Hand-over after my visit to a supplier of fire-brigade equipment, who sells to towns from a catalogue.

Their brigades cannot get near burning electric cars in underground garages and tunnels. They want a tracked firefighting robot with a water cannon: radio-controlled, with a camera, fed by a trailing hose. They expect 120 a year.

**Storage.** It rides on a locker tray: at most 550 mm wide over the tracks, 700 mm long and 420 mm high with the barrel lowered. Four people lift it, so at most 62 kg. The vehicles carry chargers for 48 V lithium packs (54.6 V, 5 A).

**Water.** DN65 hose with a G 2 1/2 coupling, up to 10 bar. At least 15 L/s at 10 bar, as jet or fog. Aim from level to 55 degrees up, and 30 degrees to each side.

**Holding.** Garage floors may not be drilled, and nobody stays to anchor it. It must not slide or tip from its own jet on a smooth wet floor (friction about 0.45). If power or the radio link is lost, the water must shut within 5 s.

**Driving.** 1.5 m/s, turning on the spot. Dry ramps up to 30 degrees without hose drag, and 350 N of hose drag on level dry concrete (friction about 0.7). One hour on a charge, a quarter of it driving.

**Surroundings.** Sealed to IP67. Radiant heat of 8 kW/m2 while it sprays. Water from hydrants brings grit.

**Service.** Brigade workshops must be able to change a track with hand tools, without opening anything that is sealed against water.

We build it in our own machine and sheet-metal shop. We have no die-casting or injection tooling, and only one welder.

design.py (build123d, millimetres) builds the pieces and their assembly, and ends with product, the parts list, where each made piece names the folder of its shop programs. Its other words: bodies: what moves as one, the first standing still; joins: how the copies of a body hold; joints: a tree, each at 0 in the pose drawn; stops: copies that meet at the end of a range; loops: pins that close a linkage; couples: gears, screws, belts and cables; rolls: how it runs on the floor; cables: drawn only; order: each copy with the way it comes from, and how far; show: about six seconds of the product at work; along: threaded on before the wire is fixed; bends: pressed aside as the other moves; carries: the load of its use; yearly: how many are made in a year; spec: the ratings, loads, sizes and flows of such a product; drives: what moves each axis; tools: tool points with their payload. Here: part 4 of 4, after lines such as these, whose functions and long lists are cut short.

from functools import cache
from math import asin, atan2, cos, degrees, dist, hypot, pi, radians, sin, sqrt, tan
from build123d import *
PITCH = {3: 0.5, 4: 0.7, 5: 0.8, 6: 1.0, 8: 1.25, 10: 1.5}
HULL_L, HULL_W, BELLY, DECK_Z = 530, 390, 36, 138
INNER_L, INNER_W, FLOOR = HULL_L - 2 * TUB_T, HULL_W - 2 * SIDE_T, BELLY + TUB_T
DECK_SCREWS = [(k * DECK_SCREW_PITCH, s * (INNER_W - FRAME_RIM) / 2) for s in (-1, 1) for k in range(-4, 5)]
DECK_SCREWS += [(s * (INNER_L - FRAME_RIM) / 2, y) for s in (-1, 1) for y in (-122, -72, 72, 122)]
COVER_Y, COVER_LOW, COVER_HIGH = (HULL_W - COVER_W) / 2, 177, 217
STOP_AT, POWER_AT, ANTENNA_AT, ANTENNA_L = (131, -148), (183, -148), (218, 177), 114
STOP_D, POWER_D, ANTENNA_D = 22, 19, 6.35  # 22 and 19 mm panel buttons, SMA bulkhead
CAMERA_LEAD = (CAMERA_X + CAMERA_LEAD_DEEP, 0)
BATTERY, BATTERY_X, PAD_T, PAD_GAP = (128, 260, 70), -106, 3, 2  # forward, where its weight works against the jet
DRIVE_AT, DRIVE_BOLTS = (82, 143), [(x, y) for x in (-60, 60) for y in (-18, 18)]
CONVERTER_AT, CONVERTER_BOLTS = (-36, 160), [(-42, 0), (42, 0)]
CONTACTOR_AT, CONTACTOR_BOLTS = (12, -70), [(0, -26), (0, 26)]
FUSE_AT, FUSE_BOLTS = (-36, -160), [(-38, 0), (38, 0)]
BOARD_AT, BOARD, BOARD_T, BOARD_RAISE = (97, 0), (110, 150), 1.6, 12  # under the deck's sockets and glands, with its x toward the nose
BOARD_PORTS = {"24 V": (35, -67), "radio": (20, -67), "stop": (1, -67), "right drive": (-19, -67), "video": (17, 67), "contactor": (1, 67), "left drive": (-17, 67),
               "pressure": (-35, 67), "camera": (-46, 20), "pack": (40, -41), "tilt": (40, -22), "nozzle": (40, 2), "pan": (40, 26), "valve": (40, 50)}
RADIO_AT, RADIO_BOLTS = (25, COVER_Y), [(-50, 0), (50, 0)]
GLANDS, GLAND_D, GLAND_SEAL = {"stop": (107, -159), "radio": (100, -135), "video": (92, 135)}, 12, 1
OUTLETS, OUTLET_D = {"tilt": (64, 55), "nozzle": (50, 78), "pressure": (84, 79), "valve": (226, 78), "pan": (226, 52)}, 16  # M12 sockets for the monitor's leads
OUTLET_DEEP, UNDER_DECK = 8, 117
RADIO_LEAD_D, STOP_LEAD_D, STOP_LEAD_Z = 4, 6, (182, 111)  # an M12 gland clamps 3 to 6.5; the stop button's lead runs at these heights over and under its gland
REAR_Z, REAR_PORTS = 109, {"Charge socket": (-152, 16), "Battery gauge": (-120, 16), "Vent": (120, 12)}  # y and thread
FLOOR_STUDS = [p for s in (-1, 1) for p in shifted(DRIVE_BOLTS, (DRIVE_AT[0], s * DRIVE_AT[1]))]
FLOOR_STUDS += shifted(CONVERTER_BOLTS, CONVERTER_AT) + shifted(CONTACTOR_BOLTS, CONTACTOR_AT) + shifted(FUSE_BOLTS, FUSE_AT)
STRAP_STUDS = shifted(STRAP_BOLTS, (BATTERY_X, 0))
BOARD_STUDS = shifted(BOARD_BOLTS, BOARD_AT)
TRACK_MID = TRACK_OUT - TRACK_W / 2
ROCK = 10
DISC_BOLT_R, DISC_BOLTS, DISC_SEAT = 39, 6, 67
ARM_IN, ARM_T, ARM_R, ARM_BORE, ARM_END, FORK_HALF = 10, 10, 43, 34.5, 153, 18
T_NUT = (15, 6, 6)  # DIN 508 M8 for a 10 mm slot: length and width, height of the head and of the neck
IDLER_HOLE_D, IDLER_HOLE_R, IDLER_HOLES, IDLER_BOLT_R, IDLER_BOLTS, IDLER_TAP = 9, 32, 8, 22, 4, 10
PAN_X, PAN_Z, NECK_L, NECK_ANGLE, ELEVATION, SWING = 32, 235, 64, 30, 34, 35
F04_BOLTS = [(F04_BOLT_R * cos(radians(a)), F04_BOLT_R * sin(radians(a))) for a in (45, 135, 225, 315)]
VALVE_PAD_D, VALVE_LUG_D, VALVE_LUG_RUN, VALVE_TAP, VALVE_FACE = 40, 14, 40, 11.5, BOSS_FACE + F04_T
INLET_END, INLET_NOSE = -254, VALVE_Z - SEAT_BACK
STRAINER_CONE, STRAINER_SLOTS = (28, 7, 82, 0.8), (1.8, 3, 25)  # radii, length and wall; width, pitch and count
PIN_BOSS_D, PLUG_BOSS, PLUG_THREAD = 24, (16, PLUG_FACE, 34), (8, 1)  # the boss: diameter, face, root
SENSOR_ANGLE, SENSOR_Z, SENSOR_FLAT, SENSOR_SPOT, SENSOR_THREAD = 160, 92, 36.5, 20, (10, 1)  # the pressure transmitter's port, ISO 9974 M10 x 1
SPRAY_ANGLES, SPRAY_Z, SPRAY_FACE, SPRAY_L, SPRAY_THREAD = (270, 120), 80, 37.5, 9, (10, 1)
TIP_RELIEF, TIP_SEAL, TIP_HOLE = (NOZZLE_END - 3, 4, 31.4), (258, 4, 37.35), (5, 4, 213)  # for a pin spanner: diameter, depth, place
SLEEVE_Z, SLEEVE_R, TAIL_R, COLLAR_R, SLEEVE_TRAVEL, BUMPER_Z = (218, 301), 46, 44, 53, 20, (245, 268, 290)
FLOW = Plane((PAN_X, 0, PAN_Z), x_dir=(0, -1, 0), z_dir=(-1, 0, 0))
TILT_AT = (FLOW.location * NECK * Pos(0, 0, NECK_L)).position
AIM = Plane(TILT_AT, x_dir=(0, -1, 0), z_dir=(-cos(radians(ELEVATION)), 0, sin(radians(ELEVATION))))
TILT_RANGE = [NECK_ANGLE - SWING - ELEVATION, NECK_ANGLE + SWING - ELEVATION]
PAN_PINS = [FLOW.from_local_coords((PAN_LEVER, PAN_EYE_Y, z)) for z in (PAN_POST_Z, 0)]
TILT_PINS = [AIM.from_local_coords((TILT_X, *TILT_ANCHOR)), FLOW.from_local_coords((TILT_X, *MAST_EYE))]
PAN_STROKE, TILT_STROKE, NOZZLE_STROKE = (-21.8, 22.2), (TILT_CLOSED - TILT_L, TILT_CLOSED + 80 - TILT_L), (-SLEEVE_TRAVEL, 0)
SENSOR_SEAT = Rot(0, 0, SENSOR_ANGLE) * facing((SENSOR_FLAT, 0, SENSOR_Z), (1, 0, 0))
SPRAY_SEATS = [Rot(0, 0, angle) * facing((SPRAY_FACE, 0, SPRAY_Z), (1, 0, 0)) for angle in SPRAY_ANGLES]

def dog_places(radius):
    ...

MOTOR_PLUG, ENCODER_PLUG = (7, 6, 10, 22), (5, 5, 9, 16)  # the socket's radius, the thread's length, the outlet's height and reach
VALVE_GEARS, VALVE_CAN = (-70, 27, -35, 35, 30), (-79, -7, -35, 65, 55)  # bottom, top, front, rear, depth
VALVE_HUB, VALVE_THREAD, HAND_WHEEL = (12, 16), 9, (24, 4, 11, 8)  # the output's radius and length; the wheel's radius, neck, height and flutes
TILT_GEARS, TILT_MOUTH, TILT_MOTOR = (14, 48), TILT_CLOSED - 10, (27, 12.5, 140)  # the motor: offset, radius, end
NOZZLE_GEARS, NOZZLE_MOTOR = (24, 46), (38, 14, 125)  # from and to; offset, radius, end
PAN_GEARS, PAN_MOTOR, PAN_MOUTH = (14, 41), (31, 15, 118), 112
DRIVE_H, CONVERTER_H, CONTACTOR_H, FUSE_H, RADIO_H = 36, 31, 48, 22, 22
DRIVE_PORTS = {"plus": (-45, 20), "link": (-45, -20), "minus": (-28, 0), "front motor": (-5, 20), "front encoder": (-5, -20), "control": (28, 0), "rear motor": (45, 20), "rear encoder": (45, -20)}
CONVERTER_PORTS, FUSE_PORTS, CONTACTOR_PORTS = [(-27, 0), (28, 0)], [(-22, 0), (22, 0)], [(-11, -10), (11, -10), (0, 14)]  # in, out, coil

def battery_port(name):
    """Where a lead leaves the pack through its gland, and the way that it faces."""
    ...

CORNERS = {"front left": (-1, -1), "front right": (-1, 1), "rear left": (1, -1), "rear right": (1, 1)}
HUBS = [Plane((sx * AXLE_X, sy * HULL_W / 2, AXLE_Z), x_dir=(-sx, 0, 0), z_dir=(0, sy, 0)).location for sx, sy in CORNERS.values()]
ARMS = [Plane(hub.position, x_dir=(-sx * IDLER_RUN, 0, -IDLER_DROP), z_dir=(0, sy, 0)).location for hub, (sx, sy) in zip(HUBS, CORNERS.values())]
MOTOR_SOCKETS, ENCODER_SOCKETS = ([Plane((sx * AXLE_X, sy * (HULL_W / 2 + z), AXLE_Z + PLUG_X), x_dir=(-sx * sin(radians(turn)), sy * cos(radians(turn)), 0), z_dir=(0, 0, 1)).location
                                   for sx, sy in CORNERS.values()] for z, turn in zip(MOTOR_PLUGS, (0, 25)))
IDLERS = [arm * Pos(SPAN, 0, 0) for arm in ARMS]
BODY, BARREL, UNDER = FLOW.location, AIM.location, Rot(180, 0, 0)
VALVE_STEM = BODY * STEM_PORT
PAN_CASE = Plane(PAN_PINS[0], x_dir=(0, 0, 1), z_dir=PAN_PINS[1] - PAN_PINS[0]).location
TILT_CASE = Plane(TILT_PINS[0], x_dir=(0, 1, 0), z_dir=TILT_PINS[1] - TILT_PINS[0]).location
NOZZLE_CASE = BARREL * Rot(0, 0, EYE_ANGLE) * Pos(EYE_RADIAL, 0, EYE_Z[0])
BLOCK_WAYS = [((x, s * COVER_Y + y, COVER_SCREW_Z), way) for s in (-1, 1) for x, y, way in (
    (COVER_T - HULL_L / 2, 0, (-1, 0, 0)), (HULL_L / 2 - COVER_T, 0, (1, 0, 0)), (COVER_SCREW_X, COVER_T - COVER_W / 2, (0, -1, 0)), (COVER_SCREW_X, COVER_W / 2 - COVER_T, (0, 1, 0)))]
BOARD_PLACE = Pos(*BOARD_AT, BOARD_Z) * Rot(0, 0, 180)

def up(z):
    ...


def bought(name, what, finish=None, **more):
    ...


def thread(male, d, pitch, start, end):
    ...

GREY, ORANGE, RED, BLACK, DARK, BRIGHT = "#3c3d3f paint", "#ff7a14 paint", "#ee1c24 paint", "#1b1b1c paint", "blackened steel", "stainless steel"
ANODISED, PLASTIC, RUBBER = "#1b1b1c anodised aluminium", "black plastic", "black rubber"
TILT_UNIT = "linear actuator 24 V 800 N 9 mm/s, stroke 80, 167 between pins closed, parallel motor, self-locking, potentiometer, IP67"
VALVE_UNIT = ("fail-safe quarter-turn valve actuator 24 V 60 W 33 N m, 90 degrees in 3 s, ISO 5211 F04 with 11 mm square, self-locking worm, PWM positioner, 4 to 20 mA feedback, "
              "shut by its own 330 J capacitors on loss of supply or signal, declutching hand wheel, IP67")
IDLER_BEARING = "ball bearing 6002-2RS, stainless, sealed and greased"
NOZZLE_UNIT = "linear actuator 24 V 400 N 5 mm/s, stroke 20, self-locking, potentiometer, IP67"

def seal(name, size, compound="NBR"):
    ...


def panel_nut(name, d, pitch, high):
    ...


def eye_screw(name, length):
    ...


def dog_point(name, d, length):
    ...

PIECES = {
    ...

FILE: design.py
    **bought("Tilt actuator", TILT_UNIT, BLACK, material="aluminium", grams=480), **bought("Tilt rod", TILT_UNIT, DARK, material="stainless steel", grams=70),
    **bought("Nozzle actuator", NOZZLE_UNIT, BLACK, material="aluminium", grams=400), **bought("Nozzle rod", NOZZLE_UNIT, DARK, material="stainless steel", grams=50),
    **bought("Motor end cap", NOZZLE_UNIT, "#9a9a9c paint", material="aluminium", grams=5),
    **bought("Valve actuator", VALVE_UNIT, BLACK, material="aluminium", grams=1520,
             threads=[thread(False, 5, PITCH[5], (x, y, VALVE_FACE), (x, y, VALVE_FACE + VALVE_THREAD)) for x, y in F04_BOLTS]),
    **bought("Valve coupling", VALVE_UNIT, BRIGHT, material="stainless steel", grams=45), **bought("Hand wheel", VALVE_UNIT, BLACK, material="aluminium", grams=40),
    **bought("Strainer", "cone strainer for a 2 1/2 inch inlet, 1.8 mm slots", BRIGHT, material="stainless steel"),
    **bought("Sprayer", "full-cone spray insert M10 x 1, 120 degrees, 2 mm orifice, 4 L/min at 0.5 MPa", "black stainless steel", material="stainless steel",
             threads=[thread(True, *SPRAY_THREAD, 0, -SPRAY_L)]),
    **bought("Pressure transmitter", "pressure transmitter 0 to 1.6 MPa, 24 V, 4 to 20 mA, M10 x 1 with seal, IP67", BRIGHT, material="stainless steel", grams=55,
             threads=[thread(True, *SENSOR_THREAD, 0, -8)]),
    **bought("Battery", "lithium battery pack 48 V 15 Ah with protection board, thermistor, 80 A main and 8 A auxiliary output on flying leads", "#27406e plastic", material="ABS", grams=5200),
    **bought("Servo drive", "dual brushless servo drive 48 V 2 x 25 A, CAN, precharge, two 24 V brake outputs", "aluminium", material="aluminium", grams=480),
    **bought("Converter", "DC-DC converter 48 V to 24 V 8 A with remote on", "aluminium", material="aluminium", grams=260),
    **bought("Contactor", "sealed contactor 48 V 100 A, 24 V coil", PLASTIC, material="PBT-GF30", grams=190),
    **bought("Fuse holder", "covered fuse holder with 60 A 58 V bolt-down fuse", PLASTIC, material="PA6", grams=60),
    **bought("Data radio", "data radio 2.4 GHz 24 V 2 W, IP67", "aluminium", material="aluminium", grams=170),
    **bought("Video transmitter", "video transmitter 1.4 GHz 24 V 6 W, IP67", "aluminium", material="aluminium", grams=190),
    **bought("Camera module", "camera module 24 V 2 W with 3.3 mm lens", PLASTIC, material="ABS", grams=30),
    **bought("Camera glass", "glass disc 22 x 2", "clear", material="glass", grams=2),
    **bought("Antenna", "whip antenna with SMA bulkhead", PLASTIC, material="TPU", grams=20, threads=[thread(True, ANTENNA_D, 0.7, 0, -10)]),
    **bought("Stop button", "emergency stop button 22 mm, three NC contacts 24 V 5 A, IP67 front and rear", "#f5222d plastic", material="PA6", grams=60, threads=[thread(True, STOP_D, 1, 0, -12)]),
    **bought("Power button", "latching push button 19 mm 24 V 2 A, IP67 front and rear", "#4a4a4c paint", material="aluminium", grams=20, threads=[thread(True, POWER_D, 1, 0, -12)]),
    **bought("Charge socket", "charging socket M16 54.6 V 5 A with cap, IP67", PLASTIC, material="PA6", grams=20, threads=[thread(True, 16, 1, 0, -12)]),
    **bought("Battery gauge", "battery gauge M16 48 V, IP67", PLASTIC, material="PA6", grams=15, threads=[thread(True, 16, 1, 0, -12)]),
    **bought("Vent", "membrane vent M12, IP67", PLASTIC, material="PA6", grams=4, threads=[thread(True, 12, 1.5, 0, -10)]),
    **panel_nut("Stop button nut", STOP_D, 1, 5), **panel_nut("Power button nut", POWER_D, 1, 3), **panel_nut("Antenna nut", ANTENNA_D, 0.7, 3),
    **panel_nut("Socket nut", 16, 1, 3), **panel_nut("Gland nut", GLAND_D, 1.5, 3), **panel_nut("Deck socket nut", OUTLET_D, 1.5, 3),
    **bought("Gland", "GLAND M12", PLASTIC), **bought("Stop gland", "GLAND M12", PLASTIC), **bought("Gland washer", "sealing washer 12 x 16 x 1", PLASTIC, material="LDPE"),
    **bought("Deck socket", "panel socket M12, 5 poles 4 A, with O-ring, IP67", PLASTIC, material="PA6", grams=10,
             threads=[thread(True, OUTLET_D, 1.5, 0, -OUTLET_DEEP), thread(True, 12, 1, 13, 4)]),
    **bought("Lead plug", "cable plug M12, metal shell, 5 poles 4 A, IP67", "black zinc", material="zinc", grams=22, threads=[thread(False, 12, 1, 5, 13)]),
    **bought("Axle bearing outer", "BEARING 6004"), **bought("Axle bearing inner", "BEARING 6004"),
    **bought("Idler bearing outer", IDLER_BEARING, BRIGHT, material="stainless steel", grams=20), **bought("Idler bearing inner", IDLER_BEARING, BRIGHT, material="stainless steel", grams=10),
    **bought("Idler seal", "double-lip shaft seal 20 x 30 x 5", RUBBER, material="rubber FKM"), **bought("Hub seal", "double-lip shaft seal 15 x 32 x 7", RUBBER, material="rubber FKM"),
    **bought("Track cord", "endless ply of dipped nylon tyre cord fabric 1870/2, 59 x 1.2", "black fabric", material="fabric", grams=50),
    **bought("Grommet", "grommet 4.2 x 6.5 x 4", RUBBER, material="rubber EPDM"),
    **bought("Pivot bush", "wrapped bronze bush with PTFE lining 10 x 12 x 8", "bronze", material="phosphor bronze"),
    **bought("Shaft seal", "double-lip shaft seal 20 x 35 x 7", RUBBER, material="rubber FKM"),
    **bought("Pivot shim", "shim washers DIN 988 12 x 18, a pack of 0.2 to 0.8 chosen at assembly", BRIGHT, material="stainless steel"),
    **bought("Thrust washer", "bronze thrust washer with PTFE lining 4 x 12 x 1", "bronze", material="phosphor bronze"),
    **{name: {"bought": "split guide ring, PTFE tape 6 x 2", "finish": "brown plastic", "material": "PTFE", "flexible": True} for name in ("Tip guide ring", "Sleeve guide ring")},
    **seal("Housing seal", "61x2"), **seal("Flange seal", "67x2"), **seal("Cap seal", "39x2"), **seal("Screw seal", "6x1"), **seal("Camera seal", "8x2"), **seal("Stem seal", "13x2", "EPDM"),
    **seal("Seat seal", "64x2.5", "EPDM"), **seal("Inlet seal", "66x2.5", "EPDM"), **seal("Ball seal", "72x4", "EPDM"), **seal("Tip seal", "61x2", "EPDM"),
    **seal("Sleeve seal", "74.5x3", "EPDM"), **seal("Nozzle seal", "61x2", "EPDM"),
    **dog_point("Nozzle screw", 8, 12), **dog_point("Ring screw", 6, 16), **bought("Clamp washer", "shim washer DIN 988 8 x 14 x 1", BRIGHT, material="stainless steel"),
    **bought("Sealing washer", "bonded sealing washer M5", BRIGHT, material="stainless steel"), **bought("Camera washer", "bonded sealing washer M4", BRIGHT, material="stainless steel"),
    **bought("Clamp nut", "T-slot nut DIN 508 M8 x 10", BRIGHT, material="stainless steel", threads=[thread(False, 8, PITCH[8], -T_NUT[1], T_NUT[2])]),
    **bought("Gauge plug", "taper plug DIN 906 M8 x 1", "black stainless steel", material="stainless steel", threads=[thread(True, *PLUG_THREAD, 0, -8)]),
    **bought("Eye spacer", "spacer 8.1 x 13 x 4", DARK, material="stainless steel"),
    **bought("Deck spacer", "spacer 4.3 x 8 x 2", BRIGHT, material="stainless steel"), **bought("Stud spacer", "spacer 8.4 x 14 x 2", BRIGHT, material="stainless steel"),
    **bought("Board spacer", "hexagon spacer M3 x 12, tapped through", "nickel", material="brass C360", threads=[thread(False, 3, PITCH[3], 0, BOARD_RAISE)]),
    **bought("Motor key", "parallel key DIN 6885 A 5 x 5 x 18", "steel", material="steel C45"), **bought("Wheel key", "parallel key DIN 6885 A 6 x 6 x 18", BRIGHT, material="stainless steel"),
    **bought("Arm washer", "shim washer DIN 988 65 x 85 x 1", BRIGHT, material="stainless steel"),
    **bought("Strainer circlip", "circlip DIN 472 62 x 2", BRIGHT, material="stainless spring steel 301", flexible=True),
    **bought("Arm circlip", "circlip DIN 471 65 x 2.5", BRIGHT, material="stainless spring steel 301", flexible=True),
    **bought("Idler circlip", "circlip DIN 471 15 x 1", BRIGHT, material="stainless spring steel 301", flexible=True),
    **bought("Stem circlip", "circlip DIN 472 26 x 1.2", BRIGHT, material="stainless spring steel 301", flexible=True),
    **eye_screw("Eye screw", 12), **eye_screw("Sleeve eye screw", 12), **eye_screw("Barrel eye screw", 16),
    **{name: {"bought": size, "finish": BRIGHT} for name, size in {
        "Deck screw": "ISO10642 M4x10", "Module screw": "ISO4762 M4x6", "Camera screw": "ISO4762 M4x12", "Deck stud": "STUD M4x15", "Radio nut": "ISO10511 M4",
        "Floor stud": "STUD M4x15", "Strap washer": "ISO7089 M4", "Floor nut": "ISO10511 M4", "Board stud": "STUD M3x8", "Board screw": "ISO4762 M3x6", "Flange screw": "ISO10642 M6x16",
        "Motor screw": "ISO4762 M5x55", "Axle screw": "ISO7380 M8x20", "Post screw": "ISO4762 M6x20", "Scraper screw": "ISO4762 M6x50", "Jack screw": "ISO4762 M5x20",
        "Clamp bolt": "ISO4762 M8x60", "Valve screw": "ISO4762 M5x12", "Lug screw": "ISO4762 M5x20", "Foot screw": "ISO10642 M8x25", "Body screw": "ISO4762 M8x30", "Baffle nut": "DIN1587 M8"}.items()},
    **{name: {"bought": size, "finish": "black stainless steel"} for name, size in {
        "Cover screw": "ISO7380 M4x10", "Disc screw": "ISO4762 M5x16", "Idler screw": "ISO4762 M4x16", "Frame stud": "STUD M8x40", "Bar washer": "ISO7089 M8", "Bar nut": "ISO7040 M8",
        "Mast screw": "ISO4762 M6x16", "Plate screw": "ISO10642 M6x12", "Pan post screw": "ISO7380 M8x16"}.items()},
}


def copies(name, *numbers):
    return [f"{name}-{n}" for n in numbers or (1,)]


def all_of(name, count):
    return copies(name, *range(1, count + 1))


def in_module(m, *parts):
    """The copies in module m (0 to 3) of pieces given by name, or as (name, count in a module)."""
    pairs = [(p, 1) if isinstance(p, str) else p for p in parts]
    return [f"{name}-{m * count + k + 1}" for name, count in pairs for k in range(count)]


def firsts(*names):
    return [f"{name}-1" for name in names]


def xyz(vector):
    return [round(v, 4) for v in vector]


def hinge(name, on, moves, at, axis, **more):
    return {"name": name, "type": "hinge", "on": on, "moves": moves, "at": xyz(at), "axis": xyz(axis), **more}


def slide(name, on, moves, at, axis, travel):
    return {"name": name, "type": "slide", "on": on, "moves": moves, "at": xyz(at), "axis": xyz(axis), "range": list(travel)}


def put(names, way=None, travel=30, **more):
    return {"put": [names] if isinstance(names, str) else names, **({"from": xyz(way), "travel": travel} if way is not None else {}), **more}


def group(name, *steps):
    return {"group": name, "steps": list(steps)}


X, Y, Z = Vector(1, 0, 0), Vector(0, 1, 0), Vector(0, 0, 1)
GEAR_RATIO = 12
BODIES, JOINTS, JOINS, COUPLES, BENDS, DRIVES, MODULE_STEPS = {"hull": ["Hull tub-1"]}, [], [], [], [], [], []

for m, (corner, (sx, sy)) in enumerate(CORNERS.items()):
    one = lambda name: in_module(m, name)[0]
    out, along, hub = Y * sy, Plane(ARMS[m]).x_dir, HUBS[m].position
    axle_outer, axle_inner, idler_outer, idler_inner, pads = (in_module(m, (name, 2)) for name in (
        "Axle bearing outer", "Axle bearing inner", "Idler bearing outer", "Idler bearing inner", "Stop pad"))
    motor = in_module(m, "Gearhead", "Gearhead output", "Motor stator", "Motor rotor", "Motor brake", "Motor encoder")
    BODIES[f"{corner} wheel"] = axle_inner + in_module(m, "Gearhead output", "Axle", "Motor key", "Wheel key", "Drive wheel", "Drive disc", ("Disc screw", DISC_BOLTS), "Axle screw")
    BODIES[f"{corner} rotor"] = in_module(m, "Motor rotor")
    BODIES[f"{corner} arm"] = pads + idler_inner + in_module(m, "Track arm", "Arm bush", "Scraper", ("Scraper screw", 2), "Jack screw", "Idler axle", "Clamp nut", "Clamp bolt",
                                                             "Clamp washer", "Idler circlip", "Track", "Track cord")
    BODIES[f"{corner} idler"] = idler_outer + in_module(m, "Idler wheel", "Idler disc", ("Idler screw", IDLER_BOLTS), "Idler seal", "Hub seal")
    JOINTS += [hinge(f"{corner} drive", "hull", f"{corner} wheel", hub + out * TRACK_MID, -Y), hinge(f"{corner} motor", "hull", f"{corner} rotor", hub - out * 110, -Y),
               hinge(f"{corner} rock", "hull", f"{corner} arm", hub + out * (ARM_IN + ARM_T / 2), Y * sx, range=[-ROCK, ROCK]),
               hinge(f"{corner} idler", f"{corner} arm", f"{corner} idler", IDLERS[m].position + out * TRACK_MID, -Y)]
    COUPLES += [{"follows": f"{corner} motor", "drive": f"{corner} drive", "ratio": GEAR_RATIO, "between": in_module(m, "Motor rotor", "Gearhead output"), "unit": True},
                {"follows": f"{corner} idler", "drive": f"{corner} drive", "between": in_module(m, "Idler wheel", "Drive wheel"), "belt": one("Track")}]
    DRIVES += [{"joint": f"{corner} drive", "by": in_module(m, "Motor stator", "Motor rotor"), "rated": 14, "peak": 28, "speed": 1500, "brake": True}]
    BENDS += [[pad, one("Stop post")] for pad in pads]
    JOINS += [[b, one("Axle"), "press"] for b in axle_inner] + [[b, one("Idler wheel"), "press"] for b in idler_outer] + [[pad, one("Track arm"), "glue"] for pad in pads]
    JOINS += [[one("Shaft seal"), one("Seal cap"), "press"], [one("Arm bush"), one("Track arm"), "press"], [one("Idler seal"), one("Idler wheel"), "press"], [one("Hub seal"), one("Idler wheel"), "press"],
              [one("Track"), one("Track cord"), "overmould"]]
    MODULE_STEPS += [
        group(f"{corner} cartridge",
              put(one("Axle housing")), put(one("Flange seal"), -out, 10), put(one("Housing seal"), -out, 8),
              group(f"{corner} axle", put(one("Axle")), put([axle_outer[0], axle_inner[0]], -out, 45), put([axle_outer[1], axle_inner[1]], out, 60), put(one("Motor key"), along, 10)),
              put(f"@{corner} axle", out, 70),
              group(f"{corner} cap", put(one("Seal cap")), put(one("Shaft seal"), out, 10), put(one("Cap seal"), -out, 8), put(in_module(m, ("Screw seal", 4)), -out, 8)),
              put(f"@{corner} cap", out, 45), put(motor, -out, 35),
              put(in_module(m, ("Sealing washer", 4)), out, 10), put(in_module(m, ("Motor screw", 4)), out, 60), put(one("Wheel key"), along, 10)),
        put(f"@{corner} cartridge", out, 200), put(in_module(m, ("Flange screw", 6)), out, 20), put(one("Stop post"), out, 10), put(one("Post screw"), out, 30),
        group(f"{corner} swing arm",
              put(one("Track arm")), put(one("Arm bush"), -out, 15), put(pads, out, 15),
              put(one("Jack screw"), path=[xyz(along * -18), xyz(out * 20)]),
              put(one("Clamp nut"), -out, 10), put(one("Idler axle"), out, 10), put(one("Clamp washer"), out, 10), put(one("Clamp bolt"), out, 65),
              put(one("Scraper"), out, 10), put(in_module(m, ("Scraper screw", 2)), out, 55),
              group(f"{corner} idler hub", put(one("Idler wheel")), put([idler_outer[0], idler_inner[0]], out, 30), put([idler_outer[1], idler_inner[1]], out, 20),
                    put(one("Idler seal"), -out, 15)),
              put(f"@{corner} idler hub", out, 55), put(one("Idler circlip"), out, 20), put(one("Hub seal"), out, 20)),
        put(f"@{corner} swing arm", out, 70), put(one("Arm washer"), out, 55), put(one("Arm circlip"), out, 55), put(one("Drive wheel"), out, 50),
        group(f"{corner} track", put(one("Track cord")), put(one("Track"), in_place="poured")), put(f"@{corner} track", out, 70),
        put(in_module(m, "Drive disc", "Idler disc"), out, 25), put(in_module(m, ("Disc screw", DISC_BOLTS), ("Idler screw", IDLER_BOLTS), "Axle screw"), out, 30),
        put(in_module(m, "Motor plug", "Encoder plug"), Z, 50)]

AHEAD, EYE_WAY = AIM.z_dir, Plane(NOZZLE_CASE).x_dir
PAN_WAY, TILT_WAY = Plane(PAN_CASE).z_dir, Plane(TILT_CASE).z_dir
BODIES["valve"] = firsts("Valve ball", "Valve stem", "Stem seal", "Valve coupling")
BODIES["knuckle"] = (firsts("Knuckle", "Ball seal", "Gauge plug", "Mast") + copies("Pivot pin", 1, 2) + copies("Pivot bush", 3, 4) + copies("Thrust washer", 3, 4) + all_of("Mast screw", 2)
                     + copies("Pivot shim", 1, 2) + copies("Eye screw", 2, 3))
BODIES["barrel"] = (firsts("Barrel", "Pressure transmitter", "Nozzle seal", "Nozzle body", "Tip seal", "Nozzle tip", "Sleeve seal", "Tip guide ring", "Vane ring", "Baffle rod", "Baffle",
                           "Baffle nut", "Red ring", "Ring screw", "Nozzle actuator", "Motor end cap", "Barrel eye screw", "Eye spacer")
                    + copies("Ball seal", 2) + copies("Pivot shim", 3, 4) + copies("Pivot pin", 3, 4) + all_of("Nozzle screw", 4) + all_of("Sprayer", 2) + copies("Eye screw", 4))
BODIES["sleeve"] = firsts("Sleeve", "Sleeve guide ring", "Bumper", "Nozzle rod", "Sleeve eye screw")
BODIES.update({"pan case": ["Pan actuator-1"], "pan rod": ["Pan rod-1"], "tilt case": ["Tilt actuator-1"], "tilt rod": ["Tilt rod-1"]})
JOINTS += [hinge("pan", "hull", "knuckle", FLOW.origin, Z, range=[-SWING, SWING]), hinge("tilt", "knuckle", "barrel", TILT_AT, Y, range=TILT_RANGE),
           slide("pattern", "barrel", "sleeve", AIM.from_local_coords((0, 0, TIP_SEAL[0])), AHEAD, NOZZLE_STROKE),
           hinge("valve", "hull", "valve", VALVE_STEM.position, Y, range=[0, 90]),
           hinge("pan swivel", "hull", "pan case", PAN_PINS[0], Z), slide("pan stroke", "pan case", "pan rod", PAN_PINS[0] + PAN_WAY * 110, PAN_WAY, PAN_STROKE),
           hinge("tilt swivel", "barrel", "tilt case", TILT_PINS[0], Y), slide("tilt stroke", "tilt case", "tilt rod", TILT_PINS[0] + TILT_WAY * (TILT_MOUTH - 10), TILT_WAY, TILT_STROKE)]
# The actuators work on levers of at least 30 mm in pan and 53 mm in tilt. At 1 MPa, seal and pins take 11 N m in each ball joint, and the barrel's weight adds 7 in tilt.
# The four actuators have no brakes: their screws and worm lock themselves
DRIVES += [{"joint": "pan", "by": ["Pan actuator-1", "Pan rod-1"], "rated": 18, "peak": 22, "speed": 9, "brake": True},
           {"joint": "tilt", "by": ["Tilt actuator-1", "Tilt rod-1"], "rated": 42, "peak": 53, "speed": 8, "brake": True},
           {"joint": "pattern", "by": ["Nozzle actuator-1", "Nozzle rod-1"], "rated": 400, "peak": 500, "speed": 5, "brake": True},
           {"joint": "valve", "by": ["Valve actuator-1", "Valve coupling-1"], "rated": 33, "peak": 42, "speed": 30, "brake": True}]

# All welds are TIG. The covers' seams are ground flush, the cover blocks are welded in a jig and tapped afterwards, and the frame studs are welded tight from below.
# Clinch studs, flange screws, post screws, the gauge plugs and the sprayers are set with thread sealant. The other threads of the track modules and of the monitor, but for
# the hose's coupling and the self-locking nuts, are set with threadlocker; they are listed as plain threads
COVER_TOPS, CHEEKS = firsts("Left cover top", "Right cover top"), ["Cover cheek-1", "Cover cheek-2", "Notched cheek-1", "Cover cheek-3"]
JOINS += [[side, other, "weld"] for side in all_of("Hull side", 2) for other in firsts("Hull tub", "Deck frame")] + [["Deck frame-1", "Hull tub-1", "weld"]]
JOINS += [[s, "Deck frame-1", "weld"] for s in all_of("Frame stud", 4)]
JOINS += [[block, "Deck-1", "weld"] for block in all_of("Cover block", 8)] + [[cheek, COVER_TOPS[k // 2], "weld"] for k, cheek in enumerate(CHEEKS)]
HULL_STUDS = all_of("Floor stud", len(FLOOR_STUDS + STRAP_STUDS)) + all_of("Board stud", len(BOARD_STUDS))
JOINS += [[s, "Hull tub-1", "press"] for s in HULL_STUDS] + [[s, "Deck-1", "press"] for s in all_of("Deck stud", 4)]
JOINS += [[f"Pivot bush-{k}", "Monitor body-1" if k < 3 else "Knuckle-1", "press"] for k in range(1, 5)]
JOINS += [[*firsts(a, b), how] for a, b, how in (
    ("Camera face", "Camera housing", "glue"), ("Camera glass", "Camera face", "glue"), ("Battery pad", "Hull tub", "glue"), ("Name plate", "Monitor body", "glue"),
    ("Bumper", "Sleeve", "glue"), ("Vane ring", "Nozzle body", "press"))]

# In service: a track comes off sideways once its two face discs are off, and a drive cartridge, unplugged from above, draws out through the hull's side. To tension a track, the clamp bolt is
# loosened through the idler's open middle, and the jack screw is turned in the scraper's relief. The battery is charged in place. The strainer comes out of the hose's end after its circlip.
# The monitor lifts off after five plugs, the two screws of the valve's drive and four nuts.
# The deck is the lid of all electrics: each of its leads has a service loop, so that it stands on props 200 mm above the hull while they are plugged into the board.
ORDER = [
    put("Hull tub-1"), put("Hull side-1", -Y, 20), put("Hull side-2", Y, 20),
    group("frame", put("Deck frame-1"), put(all_of("Frame stud", 4), Z, 15)), put("@frame", Z, 30), put(HULL_STUDS, -Z, 20),
    *MODULE_STEPS,
    put(firsts("Charge socket", "Battery gauge", "Vent"), X, 25), put(all_of("Socket nut", 2) + ["Gland nut-4"], path=[xyz(X * -24), xyz(Z * 60)]),
    put(all_of("Board spacer", 6), Z, 15), put("Control board-1", Z, 100), put(all_of("Board screw", 6), Z, 15),
    *[put(name, path=[xyz(Z * 20), xyz(Vector(x, y)), xyz(Z * 90)]) for name, x, y in (("Servo drive-1", 0, 30), ("Servo drive-2", 0, -30), ("Converter-1", -60, -30), ("Contactor-1", 10, 0),
                                                                                      ("Fuse holder-1", -60, 30))],
    put("Battery pad-1", Z, 110), put("Battery-1", Z, 110), put("Battery strap-1", Z, 110), put(all_of("Strap washer", len(STRAP_STUDS)), Z, 110),
    put(all_of("Floor nut", len(FLOOR_STUDS + STRAP_STUDS)), Z, 110),
    put("Deck gasket-1", Z, 35), put(all_of("Deck spacer", len(DECK_SCREWS)) + all_of("Stud spacer", 4), Z, 35),
    group("deck", put("Deck-1"), put(all_of("Cover block", 8), Z, 10), put(all_of("Deck stud", 4) + ["Grommet-1"], -Z, 20),
          put(all_of("Gland washer", 3), Z, 10), put(all_of("Gland", 2) + ["Stop gland-1"] + all_of("Deck socket", len(OUTLETS)), Z, 15), put(all_of("Gland nut", 3) + all_of("Deck socket nut", len(OUTLETS)), -Z, 10),
          put(firsts("Data radio", "Video transmitter"), Z, 20), put(all_of("Radio nut", 4), Z, 15),
          group("camera", put("Camera housing-1"), put("Camera module-1", -X, 35), put(all_of("Module screw", 2), -X, 40),
                group("window", put("Camera face-1"), put("Camera glass-1", X, 10)), put("@window", -X, 10), put("Camera seal-1", -Z, 5)),
          put("@camera", Z, 10), put(all_of("Camera washer", 2), -Z, 10), put(all_of("Camera screw", 2), -Z, 20)),
    put("@deck", Z, 40), put(all_of("Deck screw", len(DECK_SCREWS)), Z, 20),
    group("left cover", put(COVER_TOPS[0]), put(CHEEKS[0], -Y, 10), put(CHEEKS[1], Y, 10), put(firsts("Stop button", "Power button", "Antenna"), Z, 50),
          put(firsts("Stop button nut", "Power button nut", "Antenna nut"), -Z, 50)),
    group("right cover", put(COVER_TOPS[1]), put(CHEEKS[2], -Y, 10), put(CHEEKS[3], Y, 10), put("Antenna-2", Z, 20), put("Antenna nut-2", -Z, 20)),
    put("@left cover", Z, 50), put("@right cover", Z, 50), *[put(copies("Cover screw", k + 1, k + 5), BLOCK_WAYS[k][1], 15) for k in range(4)],

    group("monitor",
          put("Monitor body-1"), put("Name plate-1", Z - Y, 10), put("Gauge plug-2", -Y, 15), put("Seat seal-1", X, 100), put("Valve seat-1", X, 100), put("Valve ball-1", X, 100),
          group("stem", put("Valve stem-1"), put("Stem seal-1", -Y, 15)), put("@stem", Y, 30), put("Stem circlip-1", Y, 20), put("Valve seat-2", X, 50), put("Seat seal-2", X, 40),
          group("inlet", put("Inlet-1"), put("Inlet seal-1", -X, 10)), put("@inlet", X, 35), put("Strainer-1", X, 95), put("Strainer circlip-1", X, 10),
          *[put(f"{name}-{k}", way, 15) for k, way in ((1, -Z), (2, Z)) for name in ("Thrust washer", "Pivot bush")],
          group("knuckle", put("Knuckle-1"), put("Ball seal-1", X, 30), put("Gauge plug-1", -Y, 10),
                *[put(f"{name}-{k}", way, 15) for k, way in ((3, Y), (4, -Y)) for name in ("Thrust washer", "Pivot bush")]),
          put("@knuckle", -X, 50), *[put(f"{name}-{k}", way, 25) for k, way in ((1, -Z), (2, Z)) for name in ("Pivot shim", "Pivot pin")],
          put("Mast-1", Z, 10), put("Mast screw-1", Z, 20), put("Mast screw-2", path=[xyz(Z * 17), xyz(X * 25)]),
          group("barrel", put("Barrel-1"), put("Ball seal-2", -AHEAD, 30), put("Nozzle seal-1", AHEAD, 10), put("Pressure transmitter-1", Plane(BARREL * SENSOR_SEAT).z_dir, 15),
                *[put(f"Sprayer-{k + 1}", Plane(BARREL * seat).z_dir, 15) for k, seat in enumerate(SPRAY_SEATS)],
                group("nozzle", put("Nozzle body-1"), put("Vane ring-1", -AHEAD, 55), put("Red ring-1", AHEAD, 60), put("Ring screw-1", Y, 25), put("Tip seal-1", AHEAD, 35),
                      group("head", put("Sleeve-1"), put("Bumper-1", AHEAD, 80), put("Sleeve guide ring-1", -AHEAD, 15),
                            group("tip", put("Nozzle tip-1"), put("Sleeve seal-1", AHEAD, 30), put("Tip guide ring-1", AHEAD, 15)), put("@tip", AHEAD, 110)),
                      put("@head", AHEAD, 50), put("Baffle rod-1", AHEAD, 160), put("Baffle-1", AHEAD, 45), put("Baffle nut-1", AHEAD, 30)),
                put("@nozzle", AHEAD, 30), *[put(f"Nozzle screw-{k + 1}", Plane(BARREL * at).z_dir, 20) for k, at in enumerate(dog_places(0))]),
          put("@barrel", AHEAD, 50), *[put(f"{name}-{k}", way, 25) for k, way in ((3, Y), (4, -Y)) for name in ("Pivot shim", "Pivot pin")],
          put(firsts("Tilt actuator", "Tilt rod"), -Y, 70), put(copies("Eye screw", 3, 4), -Y, 30),
          group("pan mount", put("Pan plate-1"), put("Pan post-1", Z, 10), put("Pan post screw-1", -Z, 20)), put("@pan mount", Z, 10), put(all_of("Plate screw", 2), Z, 15),
          put(firsts("Pan actuator", "Pan rod"), Z, 20), put(copies("Eye screw", 1, 2), Z, 30),
          put("Monitor foot-1", -Z, 20), put(all_of("Body screw", 2), -Z, 45), put(all_of("Foot bar", 2), -Z, 10), put(all_of("Foot screw", 2), -Z, 30)),
    put("@monitor", Z, 100),
    *[put(copies(name, k, k + 2), path=[xyz(Z * 20), xyz(Y * side * 10), xyz(Z * 310)]) for name in ("Bar washer", "Bar nut") for k, side in ((1, -1), (2, 1))],
    group("valve drive", put(firsts("Valve actuator", "Valve coupling", "Hand wheel")), put("Valve flange-1", -Y, 10), put(all_of("Valve screw", 4), -Y, 20)),
    put("@valve drive", path=[xyz(Y * 23), xyz(Z * 150)]), put(all_of("Lug screw", 2), Y, 30),
    put(all_of("Lead plug", len(OUTLETS)), Z, 200),
    put("Eye spacer-1", EYE_WAY, 60), put(firsts("Nozzle actuator", "Motor end cap", "Nozzle rod"), EYE_WAY, 80),
    put(firsts("Barrel eye screw", "Sleeve eye screw"), EYE_WAY, 80)]


def cable(d, colour, *points):
    """A lead through corner points, bent at over three diameters. A point may be (body, point)."""
    bodies, at = zip(*[(p[0], Vector(p[1])) if isinstance(p[0], str) else ("hull", Vector(p)) for p in points])
    ways = [(b - a).normalized() for a, b in zip(at, at[1:])]
    through = [(bodies[0], at[0], ways[0])]
    for body, corner, a, b in zip(bodies[1:], at[1:], ways, ways[1:]):
        back = 3.2 * d * tan(radians(a.get_angle(b)) / 2)
        through += [(body, corner - a * back, a), (body, corner + b * back, b)]
    through += [(bodies[-1], at[-1], ways[-1])]
    through = [p for p, q in zip(through, [None] + through) if not q or (p[1] - q[1]).length > 1]
    return {"d": d, "finish": f"{colour} rubber", "through": [[body, xyz(p), xyz(way)] for body, p, way in through]}


def rise(port, z):
    """A socket that faces up, and the point at height z over it."""
    return [port, (*port[:2], z)]


def drop(port, z):
    return rise(port, z)[::-1]


def on_drive(side, name):
    x, y = DRIVE_PORTS[name]
    return DRIVE_AT[0] + x, side * (DRIVE_AT[1] + y), FLOOR + DRIVE_H


def on_board(name):
    return tuple((BOARD_PLACE * Pos(*BOARD_PORTS[name], BOARD_T)).position)


def on_battery(name):
    (x, y, z), way = battery_port(name)
    return BATTERY_X + x - way[0], y - way[1], FLOOR + PAD_GAP + z


def on_unit(at, high, port):
    return at[0] + port[0], at[1] + port[1], FLOOR + high


def from_plug(socket, size, run):
    """The outlet of an angled plug, and the point that lies run further on."""
    return [tuple((socket * Pos(size[3] + x, 0, size[2])).position) for x in (0, run)]


def on_barrel(x, y, z):
    return "barrel", AIM.from_local_coords((x, y, z))


def service_loop(name, x, high=UNDER_DECK):
    """Across the hull under the deck, round, and back lower down to the board's socket of that name."""
    y, z = LOOPS[name]
    return [(x, y, high), (x, y, z), *drop(on_board(name), z)]


def under_deck(name, x, y):
    return [(x, y, UNDER_DECK), *service_loop(name, x)]


def through_outlet(name, z):
    """From height z down through a plug and its deck socket to the board."""
    return [(*OUTLETS[name], z), *under_deck(name, *OUTLETS[name])]


# Rails. 48 V, 60 A: battery plus, fuse, contactor, left drive, right drive; a minus lead from the battery to each drive (6 mm2 each). The pack's leads are fast in it, and plug in at their far ends.
#   48 V, 8 A: the battery's auxiliary output to the converter; the charging socket and the gauge have their own leads, each fused inside the pack.
#   24 V, 8 A: converter to the control board (1.3 mm2), which makes 5 V and 3.3 V. Each branch has a fuse of its own that the converter can open: brakes and contactor's coil 2.5 A, aiming actuators 3.15 A,
#   valve 3.15 A, and resettable ones for each radio, the camera and the pressure transmitter. The potentiometers' supplies and wipers pass resistors that bear a short to 24 V.
# Each track motor (17 A peak) and its brake (24 V, 0.4 A) hang on one channel of the drive of their side by a 6 mm cable, its encoder by a 4 mm cable.
# The board's control cables give each drive CAN and 24 V for the brakes. The three aiming actuators and their potentiometers hang, through the deck sockets, on the board's H-bridges,
#   which limit them to 1.6 A (tilt), 0.8 A (pan) and 0.6 A (nozzle). A potentiometer gives 0 to 2.7 V; an open wiper or return is pulled to 3.3 V, and an open feed reads as the lowest elevation.
# The valve's actuator takes 24 V (2.5 A) and a pulsed position signal. Its feedback and the pressure transmitter are 4 to 20 mA loops into 150 ohm inputs, where a broken core reads 0.
# The stop button's three contacts lie in the 24 V feeds of the contactor's coil and the brakes, of the aiming actuators, and of the valve (8 x 0.34 mm2). The power button switches the converter on.
# The valve is open only while it has both supply and pulses; without either, its own capacitors shut it in 3 s, with 180 of their 330 J. So the stop button, the power button, a trip of the pack,
#   a fuse and a burnt lead each shut the water without the controller, and a watchdog stops a hung controller's pulses within 0.3 s. The hand wheel works the valve with no power at all.
# The pack's thermistor and one on the board warn the operator at 50 and 60 C. The leads above the deck have silicone sheaths, for 180 C.
LOOPS = {"nozzle": (-100, 84), "tilt": (-100, 90), "pressure": (-100, 74), "valve": (-95, 80), "radio": (100, 78), "stop": (100, 72), "video": (-100, 90), "pan": (-100, 68)}  # the far end's y and z
SIDE_LANES = {"Charge socket": (-184, 233), "Battery gauge": (-178, 226)}  # y along the hull's side, x along its rear wall
fuse, contactor, converter = ([on_unit(at, high, port) for port in ports] for at, high, ports in (
    (FUSE_AT, FUSE_H, FUSE_PORTS), (CONTACTOR_AT, CONTACTOR_H, CONTACTOR_PORTS), (CONVERTER_AT, CONVERTER_H, CONVERTER_PORTS)))
CABLES = [
    cable(6, "red", on_battery("plus"), *drop(fuse[0], on_battery("plus")[2])),
    cable(6, "red", *rise(fuse[1], 104), (fuse[1][0], -120, 104), (fuse[1][0] + 10, -105, 107), *drop(contactor[0], 107)),
    cable(6, "red", *rise(contactor[1], 107), *drop(on_drive(-1, "plus"), 103)),
    cable(6, "red", *rise(on_drive(-1, "link"), 95), *drop(on_drive(1, "link"), 95)),
    cable(5, "black", on_battery("converter"), *drop(converter[0], on_battery("converter")[2])),
    cable(6, "black", *rise(converter[1], 103), (converter[1][0], on_board("24 V")[1], 103), *drop(on_board("24 V"), 103)),
    cable(3, "grey", on_battery("pack"), *drop(on_board("pack"), on_battery("pack")[2])),
    cable(3, "grey", *rise(contactor[2], 103), (76, contactor[2][1], 103), *drop(on_board("contactor"), 103)),
    cable(4, "black", (CAMERA_LEAD[0], 0, DECK_Z + 9), *[(x, y, UNDER_DECK) for x, y in (CAMERA_LEAD, (CAMERA_LEAD[0], 100), (-150, 100), (-150, -80), (-65, -80), (-65, on_board("camera")[1]))],
          (0, on_board("camera")[1], UNDER_DECK), (30, on_board("camera")[1], 104), *drop(on_board("camera"), 104)),
    cable(STOP_LEAD_D, "grey", *rise((*STOP_AT, COVER_HIGH - 45), 148), (232, STOP_AT[1], 148), (232, -180, 175),  # with a loop, to lift the cover
          *[(*GLANDS["stop"], z) for z in STOP_LEAD_Z], *service_loop("stop", 136, STOP_LEAD_Z[1])),
    cable(3, "grey", (*POWER_AT, COVER_HIGH - 28), (*POWER_AT, COVER_HIGH - 39), (STOP_AT[0] + 10, STOP_AT[1], COVER_HIGH - 39))]
for name, (side, rear) in SIDE_LANES.items():
    (x, y, z), port = on_battery(name), REAR_PORTS[name][0]
    CABLES += [cable(4, "black", (x, y, z), (x, side, z), (0, side, z), (150, side, REAR_Z), (rear, side, REAR_Z), (rear, port, REAR_Z), (HULL_L / 2 - 18, port, REAR_Z))]
for s, side, radio in ((-1, "left", "radio"), (1, "right", "video")):
    minus, radio_top = on_battery(f"{side} minus"), DECK_Z + RADIO_H
    CABLES += [
        cable(6, "black", minus, (-25, *minus[1:]), *drop(on_drive(s, "minus"), minus[2])),
        cable(4, "grey", *rise(on_drive(s, "control"), 98), *drop(on_board(f"{side} drive"), 98)),
        cable(RADIO_LEAD_D, "grey", *rise((RADIO_AT[0] + 35, s * (RADIO_AT[1] - 10), radio_top), 180), (*GLANDS[radio], 180), *under_deck(radio, *GLANDS[radio])),
        cable(3, "black", *rise((RADIO_AT[0] + 20, s * (RADIO_AT[1] + 20), radio_top), 185), (100, s * ANTENNA_AT[1], 185), *drop((ANTENNA_AT[0], s * ANTENNA_AT[1], COVER_HIGH - 10), 185))]
for m, (corner, (sx, sy)) in enumerate(CORNERS.items()):
    motor, encoder = (on_drive(sy, f"{corner.split()[0]} {name}") for name in ("motor", "encoder"))
    (outlet, turn), (start, bend) = from_plug(MOTOR_SOCKETS[m], MOTOR_PLUG, 84), from_plug(ENCODER_SOCKETS[m], ENCODER_PLUG, 28)
    CABLES += [cable(6, "orange", outlet, turn, *drop(motor, turn[2])),
               cable(4, "green", start, bend, (bend[0], sy * 142, bend[2]), *[(40, sy * 142, bend[2])] * (sx < 0), *drop(encoder, bend[2]))]
# The three that go to the barrel hang in a loop, with 60 mm or more to spare at the ends of pan and tilt.
valve_lead = tuple((VALVE_STEM * Pos(-30, VALVE_GEARS[3], OUTLETS["valve"][1])).position)
CABLES += [
    cable(4, "black", *[("pan case", (PAN_CASE * Pos(0, 22, z)).position) for z in (PAN_GEARS[0], -20)], (200, -16, 289), (*OUTLETS["pan"], 277), (*OUTLETS["pan"], UNDER_DECK),
          (200, 92, UNDER_DECK + 2), *under_deck("pan", 148, 92)),
    cable(4, "black", valve_lead, (*OUTLETS["valve"], valve_lead[2]), (*OUTLETS["valve"], UNDER_DECK), (OUTLETS["valve"][0], 106, UNDER_DECK), *under_deck("valve", 140, 106)),
    cable(4, "black", ("tilt case", (TILT_CASE * Pos(TILT_MOTOR[1] - 0.5, TILT_MOTOR[0], 128)).position), ("tilt case", (TILT_CASE * Pos(32, TILT_MOTOR[0], 128)).position),
          on_barrel(-40, 44, 45), on_barrel(-64, 10, 18), (10, 62, 205), (38, 60, 205), (38, 60, 246), *through_outlet("tilt", 246)),
    cable(4, "black", *[("barrel", (NOZZLE_CASE * Pos(x, NOZZLE_MOTOR[0], 35)).position) for x in (-NOZZLE_MOTOR[1], -28)], on_barrel(-30, 42, 60), on_barrel(-66, 8, 36),
          (-2, 86, 210), (26, 88, 210), (26, 88, 250), *through_outlet("nozzle", 250)),
    cable(4, "black", *[("barrel", (BARREL * SENSOR_SEAT * up(z)).position) for z in (40, 57)], on_barrel(-78, 20, 20), (30, 70, 198), (60, 68, 198), (60, 68, 250),
          *through_outlet("pressure", 250))]

MOUTH = xyz(AIM.from_local_coords((0, 0, SLEEVE_Z[1])))
# At 1 MPa in the hose, 0.85 reach the barrel; the gap passes 17 L/s at 42 m/s and pushes back with 730 N. Only a raised jet presses the robot down enough to hold that.
# So the elevation limits how far the ball may open, always as if the hose had its full 1 MPa: a pump that is run up then asks for no move of the valve. The braked tracks hold 1.25 times
# the jet's level push, with no help from the hose, on foam or wet tile (friction 0.2, assumed) or, when the operator chooses it, on a smooth wet floor (0.45) or concrete (0.7):
#   elevation, degrees              -5     0      20     34     45     54 to 65
#   smooth   ball from open, deg    46     45     43     39     32     0
#            reaction, N            210    215    265    345    480    730
#            barrel, MPa            0.25   0.25   0.31   0.40   0.56   0.85
#   concrete ball from open, deg    40     39     33     20     0      0
#            reaction, N            325    335    455    650    730    730
#            barrel, MPa            0.38   0.39   0.53   0.76   0.85   0.85
#   foam     reaction, N            95     95     110    130    160    210 to 350
#            barrel, MPa            0.11   0.11   0.13   0.15   0.19   0.25 to 0.41
# The ball's angles for foam come from the test stand.
# The tipping moment stays under 95 N m, against 127 from the weight. The ball turns nearly four times as fast as the barrel, and leads it on the way down. The transmitter, at 855 N for each MPa
# in the barrel, is a second check: over the table's pressure the ball closes further. The accelerometer takes the floor's slope off the limit.
# The valve shuts on a skid or a rising nose, and on loss of the radio link or of a signal.
JET_N = 730
product = {
    "name": "Four-track firefighting robot", "yearly": 120, "pieces": PIECES, "bodies": BODIES, "joins": JOINS, "joints": JOINTS, "couples": COUPLES, "bends": BENDS, "drives": DRIVES,
    "loops": [{"between": ["pan rod", "knuckle"], "at": xyz(PAN_PINS[1]), "axis": xyz(Z)}, {"between": ["tilt rod", "knuckle"], "at": xyz(TILT_PINS[1]), "axis": xyz(Y)}],
    "stops": [{"joint": "pattern", "at": end, "between": ["Nozzle rod-1", "Nozzle actuator-1"]} for end in NOZZLE_STROKE],
    "rolls": {"along": xyz(-X), "wheels": [[f"{corner} drive", f"Drive wheel-{m + 1}"] for m, corner in enumerate(CORNERS)]},
    "tools": [{"on": "Sleeve-1", "at": MOUTH, "payload_kg": 0.5}],  # the water in the barrel
    "carries": [{"on": ["Nozzle body-1"], "newtons": JET_N, "way": xyz(-AHEAD)}],
    "order": ORDER, "cables": CABLES,
    "show": [{"move": {"roll": 400, "tilt": -30, "valve": 90}, "seconds": 1.5}, {"move": {"tilt": 20, "pattern": -SLEEVE_TRAVEL, "valve": 0}, "seconds": 1},
             {"move": {"pan": 30, "tilt": 25}, "seconds": 1}, {"move": {"pan": -30, "tilt": -20, "pattern": 0, "valve": 45}, "seconds": 1.5},
             {"move": {"pan": 0, "tilt": 0, "roll": 0, "valve": 90}, "seconds": 1.5}],
    "spec": {"grams": 62000, "size": [None, 550, None], "volts": 48, "ip": 67, "run_hours": 1, "mates": [["Inlet-1", "G2 1/2"]],
             "loads": [{"in": name, "bar": 10} for name in firsts("Inlet", "Monitor body", "Knuckle", "Barrel", "Nozzle body")],
             "flows": [{"of": "water", "bar": 10, "in": xyz(FLOW.from_local_coords((0, 0, INLET_END + 5))), "out": xyz(AIM.from_local_coords((20, 0, SLEEVE_Z[1] - 5))),
                        "open": {"valve": 0}, "shut": {"valve": 90}, "bore": STRAINER_SLOTS[0]}]}}
